**Kick-off: field rover for the university team**

The student team enters a desert field contest each year and needs a rover it can drive, break and mend itself. We are to build a four-wheeled rover with an arm and a camera mast, driven by radio. One rover is built a year. It is a middle-priced product: sponsors pay for sound parts, not for exotic ones. Processes and suppliers are open.

**Size and mass**
- At most 50 kg, ready to drive.
- With the arm pointing ahead, it passes a doorway 850 mm wide. It stands no taller than 1.5 m.

**Driving**
- At least 1 m/s on flat ground, and two hours' mixed running on one battery.
- It climbs a 25 degree slope, turns on the spot on level ground, and holds on that slope without power.
- With any one wheel on a 200 mm rock, all four wheels still carry load.

**Arm and camera**
- The arm lifts 3 kg at 850 mm from its shoulder, reaches the ground ahead, and grips things up to 60 mm across.
- It does this on slopes up to 15 degrees.
- The main camera looks out from at least 1.1 m above the ground.

**Safety and service**
- One push on a button stops every motion. The operators must keep their radio link and pictures after a stop.
- The battery is changed in the field with hand tools.

**Surroundings**
- Fine blowing sand, full sun, air up to 40 °C, dry season.
- The team's base station is fixed: 2.4 GHz and 900 MHz.

The first rover must be in the drivers' hands early, because they need weeks of practice. Choose parts that can be bought now, and pieces that can be remade singly.

**Design reasoning**

## What the ground asks of it

I size for the full 50 kg plus 3 kg in the gripper, about 520 N. On 25 degrees the wheels need 520 × sin 25° × 0.125 m = 27 N m together. Soft sand, at a rolling resistance of 0.15, adds about 9 N m. A turn on the spot drags the tyres sideways: 520 N × 0.6 × 0.36 m = 112 N m, which at half the track (0.322 m) asks 44 N m of the wheels.

For strength I let one wheel land with twice the rover's weight, 1,000 N.

## Keeping four wheels down

A rigid frame lifts a wheel as soon as one stands on a rock. Six wheels on rockers and bogies would climb better, but add two drives of about 3 kg each. Four wheels on two rockers are enough. A bar under the floor links the rockers, so the box takes the mean of their angles.

With a 720 mm wheelbase, a 200 mm rock tilts one rocker by asin(200/720) = 16 degrees, so each rocker swings 8 degrees against the box. The bar has stops at 12 degrees. Through its 155 mm arms and the rockers' 86 mm levers, that allows 22 degrees.

Steered wheels would need four more actuators. The drives can turn the rover by skidding, so it skids.

## Wheels that carry their own load

A motor shaft should not carry the rover. Each hub runs on two 50 × 65 × 7 bearings round a hollow spindle, 61 mm apart, with the tyre's middle between them. A lip seal closes the inboard end. A keyed steel flange takes the motor's torque to the outer disc.

The rear 42 mm gearmotors slide into the spindles from inboard, and a thermal pad leads their heat into the metal. The front wheels carry the arm, so they get 60 mm gearmotors. These cannot enter a 50 mm bearing and sit inboard, driving through a shaft. Rated torques are 12 N m in front and 10 N m behind, 44 N m in all with 72 N m at peak. The slope in sand needs 36 N m. The turn needs all 44, so hard turns use the peak.

The front spindle's weak section is the inner end of its neck, 48 mm outside and 42.5 inside. The landing load acts 96 mm away: 96,000 N mm / 4,180 mm³ = 23 MPa, easy for 6061.

Tyres are solid foam, routed to shape, because thorns empty air tyres. They are bonded to aluminium rims.

## Legs and their pivots

The legs are arched to clear rocks. At one rover a year, moulds make no sense, and bent tube gives no seats for bearings and spindles. I mill each leg as two hollow 6061 halves, 40 mm thick together, with 3 mm edges, 2 mm faces and solid bosses. Two dowels align them, one in a hole and one in a slot. Epoxy and the bosses' screws join them.

The rockers turn on one 20 mm axle across the box. The wheel's middle stands 173 mm outboard of the axle's support, so a landing gives 173,000 N mm / 768 mm³ = 225 MPa. That leaves 6061 little margin, so the axle is 7075, hard anodised. Acetal bushes run dry on it, since grease would hold sand.

The rear leg is a separate piece on a 16 mm pin. A landing bends this pin to 1,000 N × 110 mm / 398 mm³ = 276 MPa, or 390 MPa if a rock stops the wheel too, so it is 7075 as well, which yields near 500. A steel stay, 5 mm thick, holds its front end to the rocker, bolted through solid bosses in both. A hook-and-loop strap would clog with sand, and the leg depends on this hold. The stay pulls 214 mm from the pin. A landing on the rear wheel loads it with 1,000 N × 0.072 m / 0.214 m = 336 N, and a rock that stops the wheel with the same 1,000 N adds 1,000 × 0.236 / 0.214 = 1,100 N. Together they make 1,440 N: 21 MPa beside the stay's hole, and 72 MPa of shear in an M6 bolt. With the lower bolt out, the leg can turn.

## An arm whose lift holds without current

At full stretch the gripper is 965 mm from the shoulder. The payload makes 28 N m there and the arm itself about 18, so 46 N m. The yaw drive gives 13 N m, so a rotary shoulder drive would need over three times that, and a brake. A self-locking linear actuator of 750 N works on at least 147 mm and gives 110 N m. The elbow needs about 23 N m and gets 32 from the same force on 43 mm.

Yaw works against gravity only on a slope: 46 × sin 15° = 12 N m, against 13 rated and 20 at peak. It has no brake, and that its gears hold 12 N m without current isn't shown: their back-driving torque must be measured, or a brake added. The post's bearings stand 174 mm apart and carry about 46 / 0.174 = 264 N each from the arm's moment. The post hangs on the 4 mm front wall.

The links are square 6061 tube, 40 and 35 mm, sawn and drilled. At shoulder and elbow, steel pins run in bronze bushes.

A wrist gearmotor of 2 N m rolls the gripper. Its jaws ride on ball guides, driven by a right and left hand screw, and open 70 mm. Even with a dusty screw they press with about 60 N. Holding 3 kg by friction of 0.6 takes 29.4 / (2 × 0.6) = 25 N.

## Box, mast and power

The box is welded 5052 sheet: 2 mm sides, 3 mm floor. Laser cutting and bending need no tools of their own. A single mast tube would have to hang on a 2 mm wall, so the column stands on a tripod of telescoped tubes with printed ASA joints. ASA stands the sun, and a joint is reprinted overnight.

The 25.6 V, 15 Ah battery holds 384 Wh. It feeds an 80 A breaker, then a contactor that the stop button opens. The button also cuts the supply of the four wheel brakes, which then set by spring. Computer and radio are fed ahead of the contactor and stay on. So do the cameras, on the computer's USB, and pan servos would stay live with them. The cameras are therefore fixed; to look aside, the drivers turn the rover or the arm.

Motors, actuators, bearings, guides, controllers, radio and cameras are bought. The arm's controller is our own board.

## Leads across moving joints

Wheel leads are tied along the legs' inboard shoulders in braided sleeves, then loop from the rocker's crown over the wall to plugs on the front deck. The loops take the rocker's swing. Arm leads hang in loops beside the post, under the elbow and at the wrist. These wheel and arm leads unplug at the deck when one is damaged.

## Building and mending

The box is welded first and takes the axle and differential. Each rocker is built aside with its wheels and hung on the axle. The arm base is bolted to the front wall, then the links follow. Trays, deck and mast come next, and the battery last. It slides out through a rear hatch after four cover screws and four floor screws.

## Check against the brief

- **Mass, 50 kg:** to be tested. I estimate 36 kg; the aluminium legs could bring it to 41.
- **Doorway, 850 mm:** met, 770 mm over the wheel screws.
- **Height, 1.5 m:** met, 1,356 mm to the antenna's tip.
- **Camera, 1.1 m:** met, 1,261 mm.
- **Speed, 1 m/s:** to be tested. Without load it is 1.57 m/s.
- **Two hours:** to be tested. 384 Wh / 160 W = 2.4 h, but the mean power is an estimate.
- **25 degree climb and turning on the spot:** torque is enough; grip is to be tested.
- **Holding without power:** the brakes hold 2 × 0.4 × 40 + 2 × 0.25 × 61 = 62 N m against 27. Grip is to be tested.
- **200 mm rock:** met, 8 degrees of 22 used.
- **3 kg at 850 mm:** met by the drives, out to 965 mm.
- **Reaching the ground:** met. The tips go 60 mm below it.
- **60 mm objects:** met, 70 mm.
- **Arm on 15 degrees:** to be tested. Yaw has little in hand, and I expect tipping near 21 degrees at full reach, sooner in a hard stop downhill. The computer must let the wheels turn only with the arm folded, and keep it folded on any slope above 15 degrees; that software isn't there yet. How far in is still missing, and has to be worked out with a hard stop on 25 degrees counted.
- **Stop:** met by the circuit on level ground. Wheels and arm lose their power, and nothing else on the rover moves. On a slope it stays open until the yaw is known to hold.
- **Link and pictures after a stop:** met by the circuit.
- **Radio bands:** met; the radio and its antennas cover both.
- **Battery change:** met, eight screws and a plug.
- **Sand and 40 °C:** sand is missed while the box is open on top; 40 °C is to be tested.
- **Cost:** not costed; the parts list must be priced before release.
- **Early delivery:** open; suppliers must be asked for their lead times.

The weak spots are known. The front motors hang 93 mm above the ground and the front leg ends 78 mm; the team must say whether its ground allows that. The outer pivot bush carries 3.8 times the wheel's load, because the wheel stands so far outboard; its edge pressure and wear have to be worked out. If the bar is on its stop when one rear wheel lands hard, that side's link takes about 1,000 × 370 / 86 = 4,300 N. This bends the wall's 2 mm stop fin to 4,300 × 45 / 1,045 mm³ = 185 MPa, while 5052 beside a weld yields near 90. The fins must be thickened, and the link's M6 bolts, which stand 11 mm out, worked out for the same load; then it is still to be tested. The box is open on top, so sand reaches the plugs. It needs a close-woven cover, and how that closes round the mast's legs and the leads has to be worked out; the model doesn't have it. The cover holds heat in, so the 40 °C test must be run with it on. The gripper's motor cover hides the wrist camera near +90 degrees of roll, so the drivers work between -180 and +60.

design.py (build123d, millimetres) builds the pieces and their assembly, and ends with product, the parts list, where each made piece names the folder of its shop programs. Its other words: bodies: what moves as one, the first standing still; joins: how the copies of a body hold; joints: a tree, each at 0 in the pose drawn; stops: copies that meet at the end of a range; loops: pins that close a linkage; couples: gears, screws, belts and cables; rolls: how it runs on the floor; cables: drawn only; order: each copy with the way it comes from, and how far; show: about six seconds of the product at work; along: threaded on before the wire is fixed; yearly: how many are made in a year; spec: the ratings, loads, sizes and flows of such a product; drives: what moves each axis; tools: tool points with their payload. Part 1 of 5:

FILE: design.py
"""Four-wheeled rocker rover with an arm and a tripod camera mast. The front is -x, the left side -y."""
import functools
import math

from build123d import *


# Fits and fasteners
RUN, PRESS, TIGHT, LEAD_IN = 0.05, 0.06, 0.02, 0.5  # off a running shaft, on a pressed bush, on a bearing's seat, chamfer at each mouth
BUSH_RUN, SIDE_PLAY, END_FLOAT = 0.08, 0.3, 0.4  # off a shaft in a pressed bush, which closes by 0.03; beside stock tube or folded sheet; along a pin
DRY_RUN, WARM_TIGHT = 0.15, 0.04  # off a shaft in an acetal bush; on a wheel bearing's seat, which so grips up to 70 C
PITCH = {3: 0.5, 4: 0.7, 5: 0.8, 6: 1.0, 8: 1.25, 10: 1.5, 12: 1.5, 16: 1.5}
CLEAR = {3: 3.4, 4: 4.5, 5: 5.5, 6: 6.6, 8: 9.0}
BIG_BEARING, SMALL_BEARING, WRIST_BEARING, SCREW_BEARING = (50, 65, 7), (12, 28, 8), (15, 28, 7), (6, 13, 5)  # 6810, 6001, 6902, 686
# DIN 6885 keys by shaft: width, height, length, seat, keyway from the axis; the hollow post takes the low form
KEYS, SHAFT_D = {10: (3, 3, 16, 1.8, 6.4), 12: (4, 4, 20, 2.5, 7.8), 50: (5, 3, 25, 1.9, 26.2)}, 12
E_CLIPS = {6: (12, 0.7), 9: (18.5, 1.1), 12: (23, 1.3)}  # DIN 6799 by groove: outside, thickness
CLINCH_HOLE, SPACER_D = {4: 5.4, 5: 6.4}, 10  # for self-clinching nuts; of the sleeves that keep a bolt from crushing a tube

# Wheels; z runs outboard from a wheel's inner face
WHEEL_R, WHEEL_W, WHEELBASE, WHEEL_Y = 125, 120, 720, 262
LOBES, LOBE_R, SCALLOP_R, ROOT_R = 12, 16, 28, 115
RIM_D, RIM_WALL, DISC_T = 180, 1.5, 3
SLOTS, SLOT_R, SLOT_W, SLOT_SPAN, SLOT_END_D, RIM_HOLE_PCD, RIM_HOLE_D = 4, 62, 17, 52, 20, 164, 4.5
HUB_D, HUB_PCD, HUB_L, HUB_FLANGE_T, HUB_SPIGOT_D, BARREL_D, WAIST_D = 98, 88, 114, 8, 76, 71, 66
SEAL, SEAL_Z, BEARING_Z = (55, 70, 8), 14, (23, 84)  # DIN 3760 lip seal
CIRCLIP_D, CIRCLIP_T, SPINDLE_BORE, SPINDLE_L, MOTOR_FACE_Z = 47, 2, 42.5, 101, 95  # DIN 471 50
DRIVE_BOSS_D, DRIVE_BOSS_Z, KEY_Z, SHAFT_BODY_D, SHAFT_END_Z = 22, 98, 109, 14, 120
DRIVE_PILOT_L, WEB_HOLES, WEB_HOLE_D, WEB_HOLE_PCD = 1.5, 6, 16, 44
CIRCLIP_GROOVE = (BEARING_Z[1] + BIG_BEARING[2], BEARING_Z[1] + BIG_BEARING[2] + CIRCLIP_T + 0.15)
WAIST = (BEARING_Z[0] + BIG_BEARING[2] + 3, BEARING_Z[1] - 3)
REAR_COLLAR_D, REAR_SPIGOT_D, REAR_PCD, HEAD_WELL = 68, 46, 59, (9.5, 8)
FRONT_FLANGE_D, FRONT_FLANGE_T, FRONT_SPIGOT_D, FRONT_PCD, FRONT_SOCKET, SHAFT_WAY = 80, 8, 32, 70, 24, 24
FRONT_NECK_D, FRONT_NECK_END = 48, 10

# Gearmotors: (diameter, length) of gearbox, motor, brake and encoder; pilot; face screws (size, circle, count); shaft (diameter, length);
# and the plug (diameter, reach) that stands out from the last can, which on the rear motor is the plug's elbow
REAR_MOTOR = dict(cans=[(42, 52), (41, 66), (40, 16), (32, 14), (16, 14)], pilot=25, screws=(4, 35, 4), shaft=(SHAFT_D, SHAFT_END_Z - MOTOR_FACE_Z),
                  plug=(11, 34))
FRONT_MOTOR = dict(cans=[(60, 52), (63, 80), (60, 16), (44, 14)], pilot=FRONT_SPIGOT_D, screws=(5, FRONT_PCD, 4), shaft=(22, 4), plug=(11, 46))
YAW_MOTOR = dict(cans=[(36, 48), (35, 57), (30, 20)], pilot=22, screws=(3, 28, 4), shaft=(10, 30))
SMALL_MOTOR = dict(cans=[(25, 28), (24, 30), (22, 8)], pilot=10, screws=(3, 17, 2), shaft=(6, 20))
WRIST_MOTOR = dict(SMALL_MOTOR, cans=[*SMALL_MOTOR["cans"][:2], (22, 20)])  # the same, with an absolute encoder

PIVOT, LEG_PIN = (-10, 450), (288, 361)
FRONT_AXLE, REAR_AXLE = (-WHEELBASE / 2, WHEEL_R), (WHEELBASE / 2, WHEEL_R)
ROCKER_Y, LEG_T, LEG_GAP, LEG_EDGE_R = 192, 40, 5, 12
REAR_LEG_Y = ROCKER_Y + LEG_T + LEG_GAP
LEG_WALL, LEG_FLOOR, LEG_FILLET, SEAT_DEPTH = 3, 2, 10, 2
ROCKER_ARCS = [(*FRONT_AXLE, 47), (-272, 128, -40), (15, 301, -110), (*LEG_PIN, 26), (15, 396, 95), (-357, 213, -40)]
REAR_LEG_ARCS = [(50, 352, 22), (205, 262, -95), (267, 164, -60), (*REAR_AXLE, 40), (427, 200, -60), (255, 315, 87)]
STAY_AT, STAY_W, STAY_HOLE, STAY_BOSS_R = [(80, 420), REAR_LEG_ARCS[0][:2]], 20, 6.1, 11  # bolted to the rocker, and to the rear leg's front end
KNEE_BOSS, PIVOT_BOSS_R, BOSS_POCKET, BOSS_POCKET_PCD = (*LEG_PIN, 22), 32, (24, 15), 62
ROCKER_DOWELS, REAR_LEG_DOWELS, DOWEL = [(-327, 125), (-10, 425)], [(360, 95), (300, 373)], (4, 12)  # ISO 2338, at the wheel and at the pivot
DOWEL_DEPTH, DOWEL_SLOT_L = DOWEL[1] / 2 + 2, 6
AXLE_D, BUSH_D, BUSH_L, BUSH_FLANGE, SLEEVE_D, SLEEVE_PCD, SLEEVE_Y = 20, 24, 18, (29, 2), 32, 46, 151
LEG_PIN_D, PIN_THREAD, END_WASHER, LEVER_T = 16, 16, (28, 3), 6
KNEE_BUSH_D, KNEE_BUSH_L, KNEE_FLANGE = 20, 12, (26, 2)
KNEE_COLLAR_T, KNEE_END = LEG_GAP - KNEE_FLANGE[1] - END_FLOAT / 2, LEG_GAP + LEG_T + KNEE_FLANGE[1] + END_FLOAT / 2
AXLE_HALF = ROCKER_Y + LEG_T / 2 + BUSH_FLANGE[1] + END_FLOAT

BOX_FRONT, BOX_REAR, BOX_HALF, BOX_BOTTOM, BOX_TOP, BOX_REAR_TOP = -243, 245, 145, 364, 657, 566
RIM_KNEE, CORNER_X, CORNER_R, FLOOR_SLOPE = -170, 213, 10, 6
WALL_T, FRONT_T, SHEET_T = 2, 4, 3
INSIDE, INSIDE_FRONT = BOX_HALF - WALL_T, BOX_FRONT + FRONT_T
BOX_REAR_BOTTOM = BOX_BOTTOM + (CORNER_X - INSIDE_FRONT) * math.tan(math.radians(FLOOR_SLOPE))
RIM_SLOPE = math.degrees(math.atan2(BOX_TOP - BOX_REAR_TOP, CORNER_X - RIM_KNEE))
DECK_AT, DECK_L, FLANGE_H, FLANGE_SCREW_DROP = (-165, 638), 144, 28, 19
DECK_SCREWS, TRAY_SCREWS = (-50, 50), (-90, 90)
DECK_SOCKETS = [(x, y) for x, ys in ((50, (-105, -70, 70, 105)), (15, (-90, -55, 35, 70, 105))) for y in ys]
TRAY_AT, TRAY_L = (35, 548), 220
STOP_BUTTON, BREAKER, SWITCH_HOLE = (-200, 570), (-195, 495), 22.5  # IEC 60947 22 mm holes in the right wall
YAW_CABLE_HOLE, GROMMET_D, CHARGE_SOCKET = (0, 420), 14, (175, 515)
FUSE_PANEL, FUSE_WELL, FUSE_PANEL_AT = (120, 70, 20), (92, 60, 32), (-128, 530)  # its lid outside the right wall, its body inside
REAR_COVER, COVER_SCREWS = (262, 146), [(y, z) for y in (-122, 122) for z in (-55, 55)]
HATCH, HATCH_Z = (224, 114), 480  # behind the cover; the battery slides out through it
DRAINS, DRAIN_D = [(11, -100), (11, 100)], 12  # at the floor's low end

# Inside the box: along the floor from the front wall, and across
DRIVE_TRAY, DRIVE_TRAY_AT, BOBBIN = (180, 260), 120, (15, 15)
DRIVE_TRAY_FEET = [(x, y) for x in (-80, 80) for y in (-121, 121)]
BATTERY, BATTERY_AT, BATTERY_PAD_T, CLAMP_W = (181, 167, 77), 355, 4, 70
BATTERY_SCREWS, CRADLE_HALF, CRADLE_WINDOW = [(x, y) for x in (-22, 22) for y in (-97, 97)], 107, (140, 130)
BATTERY_PLUG, BATTERY_PLUG_AT, BATTERY_LIFT = (26, 34, 20), (68, 56), 6
CONTROLLER, REGULATOR, CONTACTOR, CONVERTER = (80, 32, 21), (80, 48, 26), (70, 46, 52), (75, 55, 25)
COMPUTER, RADIO, RECEIVER, EAR = (120, 100, 34), (100, 120, 30), (56, 34, 14), 10
DRIVE_UNITS = {"Wheel controller": (CONTROLLER, [(-40, y, 0) for y in (-98, -62, 62, 98)]), "Shunt regulator": (REGULATOR, [(-40, 0, 0)]),
               "Contactor": (CONTACTOR, [(48, 70, 0)]), "Converter": (CONVERTER, [(48, -70, 0)])}  # size; x, y and turn of each
TRAY_UNITS = {"Radio": (RADIO, [(-50, 87, -90)]), "Computer": (COMPUTER, [(58, -72, -90)]), "Satellite receiver": (RECEIVER, [(88, 18, -90)])}
UNIT_PLUG, PORT_ROW = (13, 30, 7), (-27, -9, 9, 27)  # all plugs face the open rear of the box
PORTS = {"Radio": [(x, 15) for x in PORT_ROW], "Computer": [(x, 10) for x in PORT_ROW] + [(x, 24) for x in PORT_ROW[:3]],
         "Satellite receiver": [(x, 7) for x in PORT_ROW[1:3]]}
BOARD, BOARD_R, BOARD_AT, STANDOFF_H = (100, 130, 1.6), 3, (-56, -51), 10
BOARD_HOLES = [(x, y) for x in (-45, 45) for y in (-60, 60)]
BOARD_SOCKETS, BOARD_INLET, BOARD_USB = [(-38, y) for y in range(40, -41, -20)], (33, 55), (51.5, -35)
HOOD, HOOD_FOOT, HOOD_VENT = (106, 140, 50), 17, 10  # the white cover over the board
TRAY_WINDOWS, DRIVE_WINDOWS = [(70, 95, 56, 56), (*BOARD_AT, 70, 100), (58, -72, 70, 80), (-50, 87, 90, 60)], [(48, 0, 60, 76)]

# Differential: along the floor, and below it
BAR, BAR_WALL, BAR_L, BAR_AT, BAR_DROP, BAR_SWING = 30, 2, 330, 138, 50, 12
LINK_Y, BALL_W, BALL_D, ROD_END_L, ROD_END_D = 155, 9, 12.7, 30, 20  # ISO 12240-4 K, M6
LINK_SPACER_L = ROCKER_Y - LEG_T / 2 - LEVER_T - LINK_Y - BALL_W / 2
LINK_DROP = BAR_DROP - BAR / 2 - LINK_SPACER_L - BALL_W / 2
DIFF_HOUSING_L, DIFF_PCD, DIFF_BODY_D, STOP_DROP, STOP_ROOT = 30, 50, 16, 54, 56
STOP_AT = BAR_AT - BOX_HALF * math.tan(math.radians(BAR_SWING)) - BAR / 2 / math.cos(math.radians(BAR_SWING))

# Arm base: heights above the ground
POST_X, POST_D, POST_BORE, POST_BOTTOM, POST_TOP, SHOULDER_Z = -342, 60, 44, 352, 692, 742
POST_REACH = BOX_FRONT - POST_X
FOOT_Z, FOOT_T, FOOT_W, FOOT_SCREW_Y, LIP = 384, 18, 78, 28, 4
CASE_Z, CASE_H, CASE_W, CASE_NOSE, CASE_WALL, CASE_BACK, CASE_FLOOR = 560, 82, 96, 60, 4, 18, 12
CASE_SCREWS = [(y, z) for y in (-34, 34) for z in (10, 64)]
LID_SCREWS = [(x, y) for x in (6 - CASE_NOSE, POST_REACH - 7) for y in (-42, 42)]
PLUG_X, PLUG_Z, PLUG_L, BEARING_SINK, MOTOR_SINK = -17.5, 50, 12, 2, 7  # the plug faces the gear's set screw
MODULE, GEAR_TEETH, PINION_TEETH, BACKLASH, TEETH_Z, GEAR_W = 1.5, 54, 18, 0.12, 584, 12
GEAR_CENTRES = MODULE * (GEAR_TEETH + PINION_TEETH) / 2
GEAR_HUB, PINION_HUB, GEAR_SCREW_Z, YAW_KEY_Z = (66, 22), (22, 10), CASE_Z + PLUG_Z, 17
GEAR_SKIRT_D, GEAR_KEY_Z, GEAR_KEY_TURN = 54.5, 605, -17 * 360 / GEAR_TEETH
V_RING = (60, 7)  # V-50A as fitted
BLOCK_W, BLOCK_Z, BLOCK_SLOT_Z, BLOCK_BOLT_Z = 62, 657, 698, 675
CLEVIS_H, CLEVIS_REACH = 26, 66

# Arm links: x along the link, y above it
LINK_L, LINK_DIP, LINK_TUBE, LINK_WALL, LINK_TAIL = 395, 22, 40, 3, 16
ELBOW_BEND, FOREARM_TUBE, FOREARM_WALL, FOREARM_FROM, FOREARM_TO = 39, 35, 2, 32, 244
CHEEK_T, CHEEK_BOLTS, LEVER_BOLTS, LEVER_PIN, LEVER_TIP = 4, (48, 84), [(-31, 28), (32, 31)], (-61, 28), (-80, 36)
FORK = FOREARM_TUBE + 2 * CHEEK_T
ARM_PIN_D, ARM_BUSH_D, ARM_BUSH_L, CLEVIS_PIN_D = 12, 16, 6, 8
ELBOW_FLOAT = 1  # the elbow's fork is a stack of stock tube and sheet, so its bushes and both its pins have more end room
ARM_FLANGE_T, FORK_GRIP = (FORK - LINK_TUBE - ELBOW_FLOAT) / 2, FORK + ELBOW_FLOAT - END_FLOAT
SHOULDER_FORK = LINK_TUBE + 2 * ARM_FLANGE_T + END_FLOAT
BRACKET_L, BRACKET_WALL, BRACKET_PIN, BRACKET_BOLTS, EAR_R = 30, 3.5, 38, [(-7.5, 4), (7.5, 4)], 9
SHOULDER_BRACKET, ELBOW_BRACKET, CLEVIS_GAP, CLEVIS_W = 168, 75, 20.6, 32
ROD_D, SHOULDER_ACTUATOR, ELBOW_ACTUATOR = 20, dict(shut=265, stroke=150, lug=20, neck=14), dict(shut=268, stroke=100, lug=30, neck=42)
FOREARM_CABLE_HOLE = 136

# Wrist and gripper: z along the forearm from the elbow, x to the left
END_PLATE_T, WRIST_W, WRIST_L, WRIST_SCREW_PITCH, WRIST_BACK = 6, 38, 70, 26.5, 4
WRIST_Z = FOREARM_TO + END_PLATE_T
WRIST_BEARING_Z, WRIST_SET_Z, WRIST_SOCKET, WRIST_FLANGE, WRIST_PCD, WRIST_PILOT = (30, 63), (12, 18), (8, 21), (30, 8), 22, 10
CAMERA_Z, CAMERA_PLATE_SCREWS = 287, (12, 24)
GRIPPER_Z, GRIPPER_T, GRIPPER_W, GRIPPER_SPAN, END_BLOCK_T, END_BLOCK_H = 338, 6, 44, 116, 10, 51
SCREW_Z, LEAD, NUT, BLOCK_SCREW_Y, SPINE_T, SPINE_H, PILOT_DEPTH = 384, 2, (13, 18), 14, 6, 24, 4
# MGN12H ball guide: the rail's width, height and length; the carriage's width, length and height over the rail's foot
RAIL, CARRIAGE, CARRIAGE_PITCH, RAIL_Z = (12, 8, GRIPPER_SPAN - END_FLOAT), (27, 45.4, 13), 20, 361
RAIL_HOLES, RAIL_WELL = range(-47, 54, 25), (6, 4.5)  # off centre, so that the two rails' screws pass each other in the spine
JAW_T, JAW_NECK, JAW_ARM_W, JAW_ARM_T, JAW_STEP_Z, JAW_END_Z, JAW_TRAVEL, JAW_OPEN = 22, 16, 28, 14, 462, 510, 35, 3
JAW_CHEEK_T, JAW_CHEEK_REACH, JAW_HEEL, JAW_FILLET, FINGER_ROOT_Z = 5, 14, 8.5, 5.5, 468
FINGER_SCREWS, FINGER_W, FINGER_T, TIP_Z, TIP_R, PAD_L, PAD_T = (482, 501), 22, 5, 600, 8, 45, 2
MOUNT_X, MOUNT_L, MOUNT_W, MOUNT_H, MOUNT_WALL = 98, 48, 42, 62, 4
MOUNT_SCREWS = [(MOUNT_X + MOUNT_L / 2 + x, y) for x in (-14, 14) for y in (-15, 15)]
COUPLING = (16, 22, 72)  # diameter, length, start

# Cameras and mast: z up the column from the hub
CAMERA_D, BALL_CAMERA_D, CAMERA_H, CAMERA_SCREWS = 88, 52, 74, (-30, 30)
MAST_AT, MAST_LEAN, COLUMN_D, COLUMN_FROM, COLUMN_TO, TUBE_WALL = (330, 1014), 30, 25, -296, 150, 1.5
SLIP, MAST_D, HUB_FROM, HUB_TO, HEAD_FROM, HEAD_BOLT_Z = 0.3, 40, -30, 72, 88, 115
TRIPOD = [(180, 23), (-52, 15.5), (52, 15.5)]  # each leg's bearing and spread
LEG_ROOT_R, SOCKET_D, SOCKET_L, SOCKET_BOLT = 26, 24, 115, 95
TRIPOD_TUBES = {"Front upper tube": (16, 10, 328), "Front middle tube": (12, 240, 461), "Front lower tube": (8, 380, 628),
                "Rear upper tube": (16, 10, 295), "Rear lower tube": (12, 200, 430), "Rear foot tube": (8, 390, 490)}
CLAMP_L, CLAMP_EARS, LUG_T, CLAMP_LUG, SPIDER_LUG, SPIDER_Z, BRACE_W = 30, 14, 5, 19, 26, -290, 8
EYE_D, EYE_WIRE, EYE_STEM = 24, 4, (5, 12)  # the hook under the column
SHELF_Z, SHELF_CAMERA_X, WHIP_X, PATCH_X, HEAD_SCREWS = 1184, 341, 532, 508, (-10, 10)
ANTENNA_D, ANTENNA_OFFSET, ANTENNA_FROM, ANTENNA_TO, ANTENNA_COLLAR, BAND_T = 16, 33, 58, 412, (20, 368, 384), 13
HANDLE_L, HANDLE_BOSS, INSERT_L = 106, (17, 26), {4: 8, 8: 12}
FRONT_FOOT_X, FRONT_FOOT_SCREWS = -185, (-18, 18)
REAR_FOOT, REAR_FOOT_AT, REAR_FOOT_SCREWS = (42, 34, 30), (178, 556), [(-13, 0), (13, -6)]

# Cables and their ties: where each tie sits along what it wraps, and where the leads lie across it
LEAD_D, WHEEL_LEAD_D, BRAID_D, TIE_W, TIE_T = 4, 6.5, 7.2, 3.6, 1
LIE = LEAD_D / 2 + 0.2
LINK_TIES, LINK_LEADS = (122, 205), [(10 + side * LIE, LINK_TUBE / 2 + layer * LIE) for side, layer in ((-1, 3), (-1, 1), (1, 1), (1, 3))]
FOREARM_TIE, FOREARM_LEADS = 180, [(-8, -FOREARM_TUBE / 2 - LIE), (0, FOREARM_TUBE / 2 + LIE)]
GRIPPER_TIE, GRIPPER_LEAD, ELBOW_TIE = 84, (-GRIPPER_W / 2 - LIE, 0), 66
MAST_TIES, MAST_LEAD_TURNS, LEG_TIE = (130, 48), (242, 62, 118), -380
# The wheels' leads lie on the legs' inboard shoulders; a tie's leg, its place, and the leg's slope there
WHEEL_TIES = {"Front leg tie": ("rocker", (-250, 245), 40), "Front crown tie": ("rocker", (-66, 405), 39), "Rear crown tie": ("rocker", (42, 445), -14),
              "Rocker tail tie": ("rocker", (185, 392), -20), "Rear leg tie": ("leg", (330, 255), -78)}
LEG_SHAPES, SHOULDER_ANGLE = {"rocker": (ROCKER_ARCS, ROCKER_Y), "leg": (REAR_LEG_ARCS, REAR_LEG_Y)}, 75


# ---------------------------------------------------------------- sketches, holes and frames
UP, DOWN = (Align.CENTER, Align.CENTER, Align.MIN), (Align.CENTER, Align.CENTER, Align.MAX)
X, Y, Z = Vector(1, 0, 0), Vector(0, 1, 0), Vector(0, 0, 1)
FLIP = Rot(180, 0, 0)


def polar(radius, angle):
    return radius * math.cos(math.radians(angle)), radius * math.sin(math.radians(angle))


def facing(point, way):
    """A place whose z points that way: the mouth of a hole, or the seat of a screw's head."""
    return Plane(Vector(point), z_dir=Vector(way)).location


def at(points, z=0, way=Z):
    return [facing((x, y, z), way) for x, y in points]


def ring(circle, count=4, start=45):
    return [polar(circle / 2, start + k * 360 / count) for k in range(count)]


def about(point, origin):
    return (point[0] - origin[0], point[1] - origin[1], *point[2:])


def outline(*corners):
    """A sketch through corners (x, y), or (x, y, radius) where they are rounded."""
    with BuildSketch() as sketch:
        Polygon(*[c[:2] for c in corners], align=None)
        for x, y, radius in (c for c in corners if len(c) > 2):
            fillet(sketch.vertices().sort_by_distance((x, y, 0))[0], radius)
    return sketch.sketch


def half_section(*corners):
    """A sketch to revolve, through corners (diameter, z), or (diameter, z, chamfer)."""
    with BuildSketch(Plane.XZ) as sketch:
        Polygon(*[(c[0] / 2, c[1]) for c in corners], align=None)
        for d, z, size in (c for c in corners if len(c) > 2):
            chamfer(sketch.vertices().sort_by_distance((d / 2, z, 0))[0], size)
    return sketch.sketch


def tangent(one, other):
    """The ends of the straight run from one circle (x, y, radius) to the next."""
    (x0, y0, r0), (x1, y1, r1) = one, other
    angle = math.atan2(y1 - y0, x1 - x0) - math.acos((r0 - r1) / math.hypot(x1 - x0, y1 - y0))
    out = Vector(math.cos(angle), math.sin(angle))
    return Vector(x0, y0) + out * r0, Vector(x1, y1) + out * r1


def belt(*circles):
    """A sketch drawn anticlockwise round circles (x, y, radius); a negative radius is a hollow."""
    runs = [tangent(*pair) for pair in zip(circles, circles[1:] + circles[:1])]
    with BuildSketch() as sketch:
        with BuildLine():
            for (start, end), (onward, _) in zip(runs, runs[1:] + runs[:1]):
                Line(start, end)
                TangentArc(end, onward, tangent=(end - start).normalized())
        make_face()
    return sketch.sketch


def folded(path, thickness, radius):
    """The section of a sheet whose middle follows path (x, z), square-bent to this inside radius."""
    points, sides = [Vector(p) for p in path], ([], [])
    ways = [(b - a).normalized() for a, b in zip(points, points[1:])]
    for point, before, after in zip(points, ways[:1] + ways, ways + ways[-1:]):
        turn = round(before.cross(after).Z)
        left = Z.cross(before + after if turn else before) * thickness / 2
        for side, corners in zip((1, -1), sides):
            corner = point + left * side
            corners.append((corner.X, corner.Y, radius + thickness * (turn != side)) if turn else (corner.X, corner.Y))
    return Plane.XZ * outline(*sides[1], *sides[0][::-1])


def gear_outline(teeth):
    """Involute teeth of 20 degrees; the first points along x."""
    pitch_r = MODULE * teeth / 2
    base_r, root_r, tip_r = pitch_r * math.cos(math.radians(20)), pitch_r - 1.25 * MODULE, pitch_r + MODULE

    def half_angle(r):
        involute = [math.tan(a) - a for a in (math.radians(20), math.acos(min(base_r / r, 1)))]
        return math.degrees((math.pi * MODULE / 2 - BACKLASH) / (2 * pitch_r) + involute[0] - involute[1])

    start_r = max(base_r, root_r)
    radii = [start_r + (tip_r - start_r) * k / 4 for k in range(5)]
    with BuildSketch() as sketch:
        with BuildLine():
            for middle in (k * 360 / teeth for k in range(teeth)):
                for side in (-1, 1):
                    Spline(*[polar(r, middle + side * half_angle(r)) for r in radii])
                    if start_r > root_r:
                        Line(*[polar(r, middle + side * half_angle(r)) for r in (root_r, start_r)])
                ThreePointArc(*[polar(tip_r, middle + side * half_angle(tip_r)) for side in (-1, 0, 1)])
                ThreePointArc(*[polar(root_r, middle + a) for a in (half_angle(root_r), 180 / teeth, 360 / teeth - half_angle(root_r))])
        make_face()
    return sketch.sketch


def drill(mouths, d, depth, lead_in=0):
    with Locations(*mouths):
        Cylinder(d / 2, depth, align=DOWN, mode=Mode.SUBTRACT)
        if lead_in:
            Cone(d / 2, d / 2 + lead_in, lead_in, align=DOWN, mode=Mode.SUBTRACT)


def tap(mouths, size, depth):
    """A blind metric thread, drilled three pitches deeper."""
    drill(mouths, size, depth)
    drill(mouths, size - PITCH[size], depth + 3 * PITCH[size])


def boss(places, d, height, align=UP):
    with Locations(*places):
        Cylinder(d / 2, height, align=align)


def block(low, high, mode=Mode.ADD):
    with Locations(Vector(low)):
        Box(*(Vector(high) - Vector(low)), align=Align.MIN, mode=mode)


def window(place, length, width, depth, radius=10):
    with BuildSketch(place) as opening:
        RectangleRounded(length, width, radius)
    extrude(opening.sketch, -depth, mode=Mode.SUBTRACT)


def side_view(x, z, y=0):
    """A place whose x is rearward, y up and z to the left."""
    return Pos(x, y, z) * Rot(90, 0, 0)


def outboard(point, y, side):
    """A place on one side (-1 left, 1 right) whose z points away from the box."""
    return Pos(point[0], side * y, point[1]) * Rot(-90 * side, 0, 0)


def strut(base, tip, pin):
    return Plane(base.position, x_dir=tip.position - base.position, z_dir=pin).location


ROCKER_BOSSES = [ROCKER_ARCS[0], (*PIVOT, PIVOT_BOSS_R), KNEE_BOSS, (*STAY_AT[0], STAY_BOSS_R)]
REAR_LEG_BOSSES = [REAR_LEG_ARCS[3], KNEE_BOSS, (*STAY_AT[1], STAY_BOSS_R)]
FLOOR = Pos(INSIDE_FRONT, 0, BOX_BOTTOM) * Rot(0, -FLOOR_SLOPE, 0)
DRIVE_DECK = FLOOR * Pos(DRIVE_TRAY_AT, 0, SHEET_T + BOBBIN[1] + WALL_T)
CRADLE = FLOOR * Pos(BATTERY_AT, 0, SHEET_T)
DECK = Pos(DECK_AT[0], 0, DECK_AT[1])
TRAY = Pos(TRAY_AT[0], 0, TRAY_AT[1]) * Rot(0, RIM_SLOPE, 0)
BOARD_PLACE = Pos(*BOARD_AT) * Rot(0, 0, 180)
REAR_WALL_Z = (BOX_REAR_TOP + BOX_REAR_BOTTOM) / 2
REAR_FACE = Plane((BOX_REAR, 0, REAR_WALL_Z), x_dir=Y, z_dir=X).location
LINK_END_AT = (FLOOR.inverse() * Pos(PIVOT[0], 0, PIVOT[1])).position.X
LINK_LENGTH = LINK_END_AT - BAR_AT
LEVER_EYE = (side_view(*PIVOT).inverse() * FLOOR * Pos(LINK_END_AT, 0, -LINK_DROP)).position
POST = Pos(POST_X, 0, 0)
LINK = Pos(POST_X, 0, SHOULDER_Z) * Rot(-90, 0, 180 - LINK_DIP)
FOREARM = LINK * Pos(LINK_L, 0, 0) * Rot(0, 0, -ELBOW_BEND)
TOOL = FOREARM * Rot(0, 90, 0)
SHOULDER_EYES = LINK * Pos(SHOULDER_BRACKET, -BRACKET_PIN, 0), Pos(POST_X - CLEVIS_REACH, 0, POST_BOTTOM + CLEVIS_H / 2)
ELBOW_EYES = FOREARM * Pos(*LEVER_PIN, 0), LINK * Pos(ELBOW_BRACKET, BRACKET_PIN, 0)
MAST = Pos(MAST_AT[0], 0, MAST_AT[1]) * Rot(0, MAST_LEAN, 0)
MAST_LEGS = [Rot(0, 0, turn) * Pos(LEG_ROOT_R, 0, 0) * Rot(0, -spread, 0) for turn, spread in TRIPOD]  # z up each leg, x outward
SHELF_X = MAST_AT[0] + (SHELF_Z - MAST_AT[1]) * math.tan(math.radians(MAST_LEAN))
SHELF = Pos(SHELF_X, 0, SHELF_Z)
MAST_LEADS = [polar(MAST_D / 2 + LIE, turn) for turn in MAST_LEAD_TURNS]
LEG_LEAD = TRIPOD_TUBES["Rear lower tube"][0] / 2 + LIE
FRONT_FOOT = Pos(FRONT_FOOT_X, 0, DECK_AT[1])
REAR_FEET = [Pos(REAR_FOOT_AT[0], side * INSIDE, REAR_FOOT_AT[1]) for side in (-1, 1)]


# ---------------------------------------------------------------- wheels
def make_tyre():
    with BuildPart() as tyre:
        arcs = [arc for k in range(LOBES) for arc in ((*polar(WHEEL_R - LOBE_R, k * 360 / LOBES), LOBE_R),
                                                     (*polar(ROOT_R + SCALLOP_R, (k + 0.5) * 360 / LOBES), -SCALLOP_R))]
        extrude(belt(*arcs), WHEEL_W)
        drill([Pos(0, 0, WHEEL_W)], RIM_D, WHEEL_W)
    return tyre.part


def round_tube(d, wall, length):
    with BuildPart() as tube:
        Cylinder(d / 2, length, align=UP)
        drill([Pos(0, 0, length)], d - 2 * wall, length)
    return tube.part


def make_rim():
    return round_tube(RIM_D, RIM_WALL, WHEEL_W)


def wheel_disc(bore):
    with BuildPart() as disc:
        with BuildSketch():
            Circle((RIM_D - SIDE_PLAY) / 2 - RIM_WALL)
            with PolarLocations(0, SLOTS, 45):
                SlotArc(Edge.make_circle(SLOT_R, start_angle=-SLOT_SPAN / 2, end_angle=SLOT_SPAN / 2), SLOT_W, mode=Mode.SUBTRACT)
            with Locations(*[p for side in (-1, 1) for p in ring(2 * SLOT_R - 5, SLOTS, 45 + side * SLOT_SPAN / 2)]):
                Circle(SLOT_END_D / 2, mode=Mode.SUBTRACT)
        extrude(amount=DISC_T)
        drill([Pos(0, 0, DISC_T)], bore + 0.3, DISC_T)
        drill(at(ring(HUB_PCD), DISC_T), CLEAR[5], DISC_T)
        drill(at(ring(RIM_HOLE_PCD, SLOTS, 0), DISC_T), RIM_HOLE_D, DISC_T)
    return disc.part


def make_outer_disc():
    return wheel_disc(DRIVE_BOSS_D)


def make_inner_disc():
    return wheel_disc(HUB_SPIGOT_D)


def make_wheel_hub():
    """A spool with the seal and both bearings inside, and a disc on each flange"""
    seat, width = BIG_BEARING[1] - WARM_TIGHT, BIG_BEARING[2]
    inner, outer, seal_end = DISC_T + HUB_FLANGE_T, HUB_L - HUB_FLANGE_T, SEAL_Z + SEAL[2]
    with BuildPart() as hub:
        revolve(half_section((SEAL[1], 0, LEAD_IN), (HUB_SPIGOT_D, 0, LEAD_IN), (HUB_SPIGOT_D, DISC_T), (HUB_D, DISC_T, LEAD_IN), (HUB_D, inner),
                             (HUB_SPIGOT_D, inner), (HUB_SPIGOT_D, seal_end + 4), (BARREL_D, seal_end + 4), (BARREL_D, WAIST[0]), (WAIST_D, WAIST[0]),
                             (WAIST_D, WAIST[1]), (BARREL_D, WAIST[1]), (BARREL_D, outer), (HUB_D, outer),
                             (HUB_D, HUB_L, LEAD_IN), (seat, HUB_L, LEAD_IN), (seat, BEARING_Z[1]), (seat - 3, BEARING_Z[1]),
                             (seat - 3, BEARING_Z[0] + width), (seat, BEARING_Z[0] + width), (seat, seal_end, LEAD_IN), (SEAL[1], seal_end)), Axis.Z)
        for z in (inner, HUB_L):
            drill(at(ring(HUB_PCD), z), 5, HUB_FLANGE_T)
    return hub.part


def keyway(d, low, high):
    width, *_, reach = KEYS[d]
    block((0, -width / 2, low), (reach, width / 2, high), Mode.SUBTRACT)


def make_drive_flange():
    """Of steel, for its keyway's sake: keyed to the wheel's shaft, piloted in the hub, and clamped under the outer disc."""
    face, back, pilot = WHEEL_W - DISC_T, HUB_L - DRIVE_PILOT_L, BIG_BEARING[1] - WARM_TIGHT - RUN
    with BuildPart() as flange:
        revolve(half_section((SHAFT_D, DRIVE_BOSS_Z, LEAD_IN), (DRIVE_BOSS_D, DRIVE_BOSS_Z, LEAD_IN), (DRIVE_BOSS_D, back), (pilot, back, LEAD_IN),
                             (pilot, HUB_L), (HUB_D, HUB_L), (HUB_D, face, LEAD_IN), (DRIVE_BOSS_D, face), (DRIVE_BOSS_D, WHEEL_W, LEAD_IN),
                             (SHAFT_D, WHEEL_W, LEAD_IN)), Axis.Z)
        keyway(SHAFT_D, DRIVE_BOSS_Z, WHEEL_W)
        drill(at(ring(HUB_PCD), face), CLEAR[5], face - HUB_L)
        drill(at(ring(WEB_HOLE_PCD, WEB_HOLES, 30), face), WEB_HOLE_D, face - back)
    return flange.part


def journal():
    """The outside of either spindle, from the seal's land to the end: two bearing seats and the circlip's groove."""
    d, (near, far) = BIG_BEARING[0], CIRCLIP_GROOVE
    return [(SEAL[0], BEARING_Z[0], LEAD_IN), (d, BEARING_Z[0]), (d, near), (CIRCLIP_D, near), (CIRCLIP_D, far), (d, far), (d, SPINDLE_L, 1)]


REAR_SEAT_Z = REAR_LEG_Y + LEG_T / 2 - SEAT_DEPTH - WHEEL_Y
FRONT_SEAT_Z = ROCKER_Y + LEG_T / 2 - SEAT_DEPTH - WHEEL_Y
FRONT_MOTOR_Z = FRONT_SEAT_Z - LEG_T + 2 * SEAT_DEPTH
FRONT_SHAFT_Z = FRONT_MOTOR_Z + FRONT_MOTOR["shaft"][1] - FRONT_SOCKET + 0.5
FRONT_KEY_Z = FRONT_SHAFT_Z + 2 + KEYS[SHAFT_D][2] / 2


def make_rear_spindle():
    """It holds the rear gearmotor by its face, and leads the heat of its can from the gap pad into the leg"""
    size, circle, count = REAR_MOTOR["screws"]
    back, collar_end, spigot = REAR_SEAT_Z - 5, SEAL_Z - 2, REAR_SPIGOT_D - RUN
    with BuildPart() as spindle:
        revolve(half_section((SPINDLE_BORE, back, LEAD_IN), (spigot, back, LEAD_IN), (spigot, REAR_SEAT_Z), (REAR_COLLAR_D, REAR_SEAT_Z, LEAD_IN),
                             (REAR_COLLAR_D, collar_end, LEAD_IN), (SEAL[0], collar_end), *journal(), (REAR_MOTOR["pilot"], SPINDLE_L),
                             (REAR_MOTOR["pilot"], MOTOR_FACE_Z), (SPINDLE_BORE, MOTOR_FACE_Z)), Axis.Z)
        drill(at(ring(circle, count), SPINDLE_L), CLEAR[size], SPINDLE_L - MOTOR_FACE_Z)
        tap(at(ring(REAR_PCD), REAR_SEAT_Z, -Z), 5, 12)
    return spindle.part


def make_gap_pad():
    """Wrapped round the rear motor's can and squeezed by a quarter, it fills the gap to the spindle"""
    (_, gearbox), (can, _) = REAR_MOTOR["cans"][:2]
    return round_tube(SPINDLE_BORE, (SPINDLE_BORE - can) / 2, MOTOR_FACE_Z - gearbox - REAR_SEAT_Z)


def make_front_spindle():
    """The drive shaft floats in it"""
    back, top, spigot = FRONT_SEAT_Z - 5, FRONT_SEAT_Z + FRONT_FLANGE_T, FRONT_SPIGOT_D - RUN
    with BuildPart() as spindle:
        revolve(half_section((SHAFT_WAY, back, LEAD_IN), (spigot, back, LEAD_IN), (spigot, FRONT_SEAT_Z), (FRONT_FLANGE_D, FRONT_SEAT_Z, LEAD_IN),
                             (FRONT_FLANGE_D, top, LEAD_IN), (SEAL[0], top), (SEAL[0], top + FRONT_FLANGE_T), (FRONT_NECK_D, top + FRONT_FLANGE_T),
                             (FRONT_NECK_D, FRONT_NECK_END), (SEAL[0], FRONT_NECK_END), *journal(), (SPINDLE_BORE, SPINDLE_L, LEAD_IN),
                             (SPINDLE_BORE, top), (SHAFT_WAY, top)), Axis.Z)
        drill(at(ring(FRONT_PCD), top), CLEAR[5], FRONT_FLANGE_T)
    return spindle.part


def key_seat(z, d=SHAFT_D):
    width, _, length, depth, _ = KEYS[d]
    with BuildSketch(Plane.YZ.offset(d / 2 - depth)) as seat:
        with Locations((0, z)):
            SlotOverall(length, width, rotation=90)
    extrude(seat.sketch, width, mode=Mode.SUBTRACT)


def make_drive_shaft():
    """From the front gearmotor's hollow output to the drive flange"""
    end, body, low, high = SHAFT_D - 0.03, SHAFT_BODY_D, FRONT_SHAFT_Z + FRONT_SOCKET - 0.5, DRIVE_BOSS_Z - 0.5
    with BuildPart() as shaft:
        revolve(half_section((0, FRONT_SHAFT_Z), (end, FRONT_SHAFT_Z, LEAD_IN), (end, low), (body, low, 0.3), (body, high, 0.3), (end, high),
                             (end, SHAFT_END_Z, LEAD_IN), (0, SHAFT_END_Z)), Axis.Z)
        key_seat(FRONT_KEY_Z)
        key_seat(KEY_Z)
    return shaft.part


# ---------------------------------------------------------------- rockers and rear legs
def leg_pockets(arcs, bosses, origin):
    """The hollow of a leg, between its solid bosses"""
    with BuildSketch() as pockets:
        add(belt(*[about((x, z, r - LEG_WALL - LEG_FILLET - 1), origin) for x, z, r in arcs]))
        for x, z, r in bosses:
            with Locations(about((x, z), origin)):
                Circle(r + LEG_FILLET + 1, mode=Mode.SUBTRACT)
        offset(amount=LEG_FILLET + 1)
    return pockets.sketch


def dowel_slot(dowels, origin):
    """It takes the dowel at the wheel and points at the other, so that their distance may stray"""
    wheel, pivot = (Vector(about(p, origin)) for p in dowels)
    with BuildSketch(Plane(wheel, x_dir=pivot - wheel, z_dir=Z)) as slot:
        SlotOverall(DOWEL_SLOT_L, DOWEL[0])
    return slot.sketch


def leg_shell(arcs, bosses, dowels, origin, outer):
    """Half a leg, open at z = 0. Both dowels are pressed into the inner half; the outer half sits on them by a hole and a slot."""
    with BuildPart() as hollow:
        extrude(leg_pockets(arcs, bosses, origin), LEG_T / 2 - LEG_FLOOR)
        fillet(hollow.edges().group_by(Axis.Z)[-1], LEG_FILLET)
    with BuildPart() as shell:
        extrude(belt(*[about(arc, origin) for arc in arcs]), LEG_T / 2)
        fillet(shell.edges().group_by(Axis.Z)[-1], LEG_EDGE_R)
        add(hollow.part, mode=Mode.SUBTRACT)
        drill(at([about(p, origin) for p in (dowels[1:] if outer else dowels)], 0, -Z), DOWEL[0], DOWEL_DEPTH)
        if outer:
            extrude(dowel_slot(dowels, origin), DOWEL_DEPTH, mode=Mode.SUBTRACT)
    return shell.part


@functools.cache
def rocker_shell(outer):
    face = LEG_T / 2
    axle, pin, stay = (Pos(*about(p, PIVOT), face) for p in (FRONT_AXLE, LEG_PIN, STAY_AT[0]))
    with BuildPart() as shell:
        add(leg_shell(ROCKER_ARCS, ROCKER_BOSSES, ROCKER_DOWELS, PIVOT, outer))
        drill([Pos(0, 0, face)], SLEEVE_D, face, LEAD_IN)
        drill([pin], LEG_PIN_D, face, LEAD_IN)
        drill([stay], STAY_HOLE, face)
        drill([axle], FRONT_FLANGE_D + 1, SEAT_DEPTH)
        drill([axle * Pos(0, 0, -SEAT_DEPTH)], FRONT_SPIGOT_D, face, LEAD_IN)
        drill([axle * p for p in at(ring(FRONT_PCD))], CLEAR[5], face)
        drill([axle * p for p in at(ring(BOSS_POCKET_PCD, start=0)[1:], -face, -Z)], *BOSS_POCKET)
        if outer:
            tap(at(ring(SLEEVE_PCD), 0, -Z), 5, 11)
        else:
            drill(at(ring(SLEEVE_PCD), face), CLEAR[5], face)
    return shell.part


@functools.cache
def rear_leg_shell(outer):
    face = LEG_T / 2
    axle, stay = (Pos(*about(p, LEG_PIN), face) for p in (REAR_AXLE, STAY_AT[1]))
    screws = [axle * p for p in at(ring(REAR_PCD))]
    with BuildPart() as shell:
        add(leg_shell(REAR_LEG_ARCS, REAR_LEG_BOSSES, REAR_LEG_DOWELS, LEG_PIN, outer))
        drill([Pos(0, 0, face)], KNEE_BUSH_D, face, LEAD_IN)
        drill(screws, CLEAR[5], face)
        drill([stay], STAY_HOLE, face)
        if outer:
            drill([axle], REAR_COLLAR_D + 1, SEAT_DEPTH)
            drill([axle * Pos(0, 0, -SEAT_DEPTH)], REAR_SPIGOT_D, face, LEAD_IN)
        else:
            drill([axle], SPINDLE_BORE + 1, face, LEAD_IN)  # the gearmotor goes in and out here
            drill(screws, *HEAD_WELL)
    return shell.part


def other_hand(part, plane=Plane.XY):
    with BuildPart() as other:
        add(part)
        mirror(about=plane, mode=Mode.REPLACE)
    return other.part


def make_left_rocker_outer():
    return rocker_shell(True)


def make_left_rocker_inner():
    return other_hand(rocker_shell(False))


def make_right_rocker_outer():
    return other_hand(rocker_shell(True))


def make_right_rocker_inner():
    return rocker_shell(False)


def make_left_leg_outer():
    return rear_leg_shell(True)


def make_left_leg_inner():
    return other_hand(rear_leg_shell(False))


def make_right_leg_outer():
    return other_hand(rear_leg_shell(True))


def make_right_leg_inner():
    return rear_leg_shell(False)


def make_leg_stay():
    """It holds the rear leg's front end to the rocker, fills the gap between them, and so carries the rear wheel's load."""
    end = about(STAY_AT[1], STAY_AT[0])
    with BuildPart() as stay:
        extrude(belt((0, 0, STAY_W / 2), (*end, STAY_W / 2)), LEG_GAP / 2, both=True)
        drill(at([(0, 0), end], LEG_GAP), STAY_HOLE, 2 * LEG_GAP)
    return stay.part


def sleeve(d, bore, length, lead_in=0.3):
    with BuildPart() as part:
        revolve(half_section((bore, 0, lead_in), (d, 0, lead_in), (d, length, lead_in), (bore, length, lead_in)), Axis.Z)
    return part.part


def flanged_bush(bore, d, length, flange_d, flange_t):
    """The flange stands on z = 0, and the body is pressed in below it."""
    with BuildPart() as bush:
        revolve(half_section((bore, -length, 0.3), (d + PRESS, -length, LEAD_IN), (d + PRESS, 0), (flange_d, 0), (flange_d, flange_t, 0.3),
                             (bore, flange_t, LEAD_IN)), Axis.Z)
    return bush.part


def make_rocker_axle():
    d = AXLE_D - DRY_RUN
    with BuildPart() as axle:
        revolve(half_section((0, -AXLE_HALF), (d, -AXLE_HALF, 1), (d, AXLE_HALF, 1), (0, AXLE_HALF)), Axis.Z)
        tap([Pos(0, 0, AXLE_HALF), Pos(0, 0, -AXLE_HALF) * FLIP], 8, PIN_THREAD)
    return axle.part


def make_leg_pin():
    """The inner screw clamps its collar to the rocker, at z = 0; the rear leg turns on its journal once the stay is unbolted."""
    seat, journal_d, collar, back = LEG_PIN_D - RUN, LEG_PIN_D - DRY_RUN, KNEE_FLANGE[0], 1 - LEG_T
    with BuildPart() as pin:
        revolve(half_section((0, back), (seat, back, 1), (seat, 0), (collar, 0), (collar, KNEE_COLLAR_T), (journal_d, KNEE_COLLAR_T),
                             (journal_d, KNEE_END, 1), (0, KNEE_END)), Axis.Z)
        tap([Pos(0, 0, KNEE_END), Pos(0, 0, back) * FLIP], 8, PIN_THREAD)
    return pin.part


def make_leg_bush():
    return flanged_bush(LEG_PIN_D, KNEE_BUSH_D, KNEE_BUSH_L, *KNEE_FLANGE)


def make_end_washer():
    return sleeve(END_WASHER[0], 8.5, END_WASHER[1])


def make_pivot_bush():
    """It runs dry on the hard-anodised axle, so that no grease holds the sand."""
    return flanged_bush(AXLE_D, BUSH_D, BUSH_L, *BUSH_FLANGE)


def make_rocker_sleeve():
    """z is measured from the rocker's inboard face"""
    d, nose, flange_d = SLEEVE_D - RUN, SLEEVE_Y - ROCKER_Y + LEG_T / 2, SLEEVE_PCD + 12
    with BuildPart() as part:
        revolve(half_section((BUSH_D, nose, LEAD_IN), (SLEEVE_D, nose, LEAD_IN), (SLEEVE_D, -2 * LEVER_T), (flange_d, -2 * LEVER_T, LEAD_IN),
                             (flange_d, -LEVER_T, LEAD_IN), (d, -LEVER_T), (d, LEG_T, LEAD_IN), (BUSH_D, LEG_T, LEAD_IN)), Axis.Z)
        drill(at(ring(SLEEVE_PCD), -LEVER_T), CLEAR[5], LEVER_T)
    return part.part


def make_rocker_lever():
    with BuildPart() as lever:
        extrude(belt((0, 0, SLEEVE_PCD / 2 + 9), (LEVER_EYE.X, LEVER_EYE.Y, 11)), LEVER_T / 2, both=True)
        drill([Pos(0, 0, LEVER_T)], SLEEVE_D + 0.3, 2 * LEVER_T)
        drill(at(ring(SLEEVE_PCD), LEVER_T), CLEAR[5], 2 * LEVER_T)
        drill([Pos(LEVER_EYE.X, LEVER_EYE.Y, LEVER_T)], 6.1, 2 * LEVER_T)
    return lever.part


def make_axle_flange():
    """It doubles the wall from inside; its nose is the rocker's thrust face"""
    nose, flange_d = SLEEVE_Y - BUSH_FLANGE[1] - END_FLOAT - INSIDE, SLEEVE_PCD + 14
    with BuildPart() as flange:
        revolve(half_section((AXLE_D, -22, LEAD_IN), (34, -22, LEAD_IN), (34, -8), (flange_d, -8, LEAD_IN), (flange_d, 0, LEAD_IN), (SLEEVE_D, 0),
                             (SLEEVE_D, nose, LEAD_IN), (AXLE_D, nose, LEAD_IN)), Axis.Z)
        drill(at(ring(SLEEVE_PCD)), 5, 8)
        drill([facing((0, 17, -15), Y)], 6, 17)
    return flange.part


# ---------------------------------------------------------------- differential
def square_tube(size, wall, start, end):
    """Stock tube along x."""
    with BuildPart() as tube:
        with BuildSketch(Plane.YZ.offset(start)):
            RectangleRounded(size, size, wall + 1)
            RectangleRounded(size - 2 * wall, size - 2 * wall, 1, mode=Mode.SUBTRACT)
        extrude(amount=end - start)
    return tube.part


def make_differential_bar():
    with BuildPart() as bar:
        add(square_tube(BAR, BAR_WALL, -BAR_L / 2, BAR_L / 2))
        drill([Pos(0, 0, BAR / 2)], SMALL_BEARING[0], BAR)
        drill([Pos(0, 0, BAR / 2)], DIFF_BODY_D, BAR_WALL)
        drill(at([(-LINK_Y, 0), (LINK_Y, 0)], BAR / 2), 6.1, BAR)
        drill(at([(-LINK_Y, 0), (LINK_Y, 0)], BAR / 2), SPACER_D, BAR_WALL)
    return bar.part


def make_differential_housing():
    """It hangs under the floor"""
    seat, width = SMALL_BEARING[1] - TIGHT, SMALL_BEARING[2]
    low, barrel, flange_d = -DIFF_HOUSING_L, SMALL_BEARING[1] + 8, DIFF_PCD + 14
    with BuildPart() as housing:
        revolve(half_section((seat, low, LEAD_IN), (barrel, low, LEAD_IN), (barrel, -8), (flange_d, -8, LEAD_IN), (flange_d, 0, LEAD_IN), (seat, 0, LEAD_IN),
                             (seat, -width), (seat - 3, -width), (seat - 3, low + width), (seat, low + width)), Axis.Z)
        drill(at(ring(DIFF_PCD)), 5, 8)
    return housing.part


def clip_groove(d, groove, z, way=1):
    """The corners of a DIN 6799 groove whose flank next to the held part lies at z."""
    far = z + way * (E_CLIPS[groove][1] + 0.05)
    return [(d, z), (groove, z), (groove, far), (d, far)]


DIFF_THREAD = (-BAR_DROP - BAR / 2 + 0.5, -BAR_DROP - BAR / 2 - 17)

def make_differential_shaft():
    """An M10 nut clamps the bar's lower wall to its shoulder"""
    d, body, shoulder, (neck, tip) = SMALL_BEARING[0], DIFF_BODY_D - RUN, -BAR_DROP - BAR / 2 + BAR_WALL, DIFF_THREAD
    with BuildPart() as shaft:
        revolve(half_section((0, tip), (10, tip, 1), (10, neck - 2.5), (7.8, neck - 2.5), (7.8, neck), (d - RUN, neck, LEAD_IN), (d - RUN, shoulder),
                             (body, shoulder, LEAD_IN), (body, -DIFF_HOUSING_L), (d, -DIFF_HOUSING_L), *clip_groove(d, 9, 0), (d, 4, LEAD_IN), (0, 4)), Axis.Z)
    return shaft.part


def make_lever_spacer():
    return sleeve(SPACER_D, 6.1, LINK_SPACER_L)


def make_bar_spacer():
    """It passes the bar's upper wall and stands on the lower one"""
    return sleeve(SPACER_D - RUN, 6.1, LINK_SPACER_L + BAR - BAR_WALL)


# ---------------------------------------------------------------- box
def in_side_view(place):
    return place.position.X, place.position.Z


WALL_SCREWS = [in_side_view(frame * Pos(x, 0, -FLANGE_SCREW_DROP)) for frame, xs in ((DECK, DECK_SCREWS), (TRAY, TRAY_SCREWS)) for x in xs]
FOOT_WALL_SCREWS = [(REAR_FOOT_AT[0] + x, REAR_FOOT_AT[1] + z) for x, z in REAR_FOOT_SCREWS]
FUSE_SCREWS = [(FUSE_PANEL_AT[0], FUSE_PANEL_AT[1] + way * (FUSE_PANEL[0] - EAR) / 2) for way in (-1, 1)]


def side_wall(switches):
    """Behind the rocker, a fin on its lower edge stops the differential bar"""
    front_bottom = BOX_BOTTOM - FRONT_T * math.tan(math.radians(FLOOR_SLOPE))
    fin = [(*in_side_view(FLOOR * Pos(STOP_AT - ahead, 0, -drop)), radius)
           for ahead, drop, radius in ((STOP_ROOT, 0, 10), (18, STOP_DROP, 10), (0, STOP_DROP, 5), (0, 0, 5))]
    with BuildPart() as wall:
        extrude(outline((BOX_FRONT, front_bottom), *fin, (CORNER_X, BOX_REAR_BOTTOM), (CORNER_X, BOX_REAR_TOP), (RIM_KNEE, BOX_TOP, 100),
                        (BOX_FRONT, BOX_TOP, 3)), WALL_T)
        drill(at([PIVOT], WALL_T), SLEEVE_D + 0.3, WALL_T)
        drill([Pos(*PIVOT) * p for p in at(ring(SLEEVE_PCD), WALL_T)], CLEAR[5], WALL_T)
        drill(at(WALL_SCREWS + FOOT_WALL_SCREWS, WALL_T), CLEAR[4], WALL_T)
        if switches:
            drill(at(switches, WALL_T), SWITCH_HOLE, WALL_T)
            drill(at([CHARGE_SOCKET], WALL_T), 8.3, WALL_T)
            window(Pos(*FUSE_PANEL_AT, WALL_T), FUSE_WELL[1] + 1, FUSE_WELL[0] + 1, WALL_T, 3)
            drill(at(FUSE_SCREWS, WALL_T), CLINCH_HOLE[4], WALL_T)
    return wall.part


def make_left_wall():
    return side_wall([])


def make_right_wall():
    return side_wall([STOP_BUTTON, BREAKER])


def channel(half, height, thickness):
    """The middle line of a sheet channel whose back lies under z = 0."""
    x = half - thickness / 2
    return [(-x, -height), (-x, -thickness / 2), (x, -thickness / 2), (x, -height)]


REAR_WALL_PATH = channel(BOX_HALF, BOX_REAR - CORNER_X, WALL_T)
TRAY_HALF = INSIDE - SIDE_PLAY
TRAY_PATHS = {thickness: channel(TRAY_HALF, FLANGE_H, thickness) for thickness in (WALL_T, SHEET_T)}


def make_rear_wall():
    with BuildPart() as wall:
        extrude(folded(REAR_WALL_PATH, WALL_T, CORNER_R), (BOX_REAR_TOP - BOX_REAR_BOTTOM) / 2, both=True)
        window(Pos(0, HATCH_Z - REAR_WALL_Z), *HATCH, WALL_T, 4)
        drill(at(COVER_SCREWS), CLINCH_HOLE[4], WALL_T)
    return wall.part


def make_rear_cover():
    """The panel on the box's back; it shuts the battery's hatch."""
    with BuildPart() as cover:
        with BuildSketch():
            RectangleRounded(*REAR_COVER, 3)
        extrude(amount=WALL_T)
        drill(at(COVER_SCREWS, WALL_T), CLEAR[4], WALL_T)
    return cover.part


ARM_SCREWS = [(y, CASE_Z + z) for y, z in CASE_SCREWS] + [(y, FOOT_Z + FOOT_T / 2) for y in (-FOOT_SCREW_Y, FOOT_SCREW_Y)]


def make_front_wall():
    with BuildPart() as wall:
        block((-INSIDE, BOX_BOTTOM, 0), (INSIDE, BOX_TOP, FRONT_T))
        drill(at(ARM_SCREWS, FRONT_T), CLEAR[6], FRONT_T)
        drill(at([YAW_CABLE_HOLE], FRONT_T), GROMMET_D, FRONT_T)
    return wall.part


def make_floor():
    slope = math.radians(FLOOR_SLOPE)
    start, end = SHEET_T * math.tan(slope), (BOX_REAR - WALL_T - INSIDE_FRONT) / math.cos(slope)
    with BuildPart() as floor:
        extrude(outline((start, -INSIDE), (end, -INSIDE, CORNER_R), (end, INSIDE, CORNER_R), (start, INSIDE)), SHEET_T)
        drill([Pos(BAR_AT, 0, SHEET_T)], SMALL_BEARING[1] - 3, SHEET_T)
        drill([Pos(BAR_AT, 0) * p for p in at(ring(DIFF_PCD), SHEET_T)], CLEAR[5], SHEET_T)
        drill([Pos(DRIVE_TRAY_AT, 0) * p for p in at(DRIVE_TRAY_FEET, SHEET_T)], CLINCH_HOLE[4], SHEET_T)
        drill([Pos(BATTERY_AT, 0) * p for p in at(BATTERY_SCREWS, SHEET_T)], CLEAR[5], SHEET_T)
        drill(at(DRAINS, SHEET_T), DRAIN_D, SHEET_T)
    return floor.part
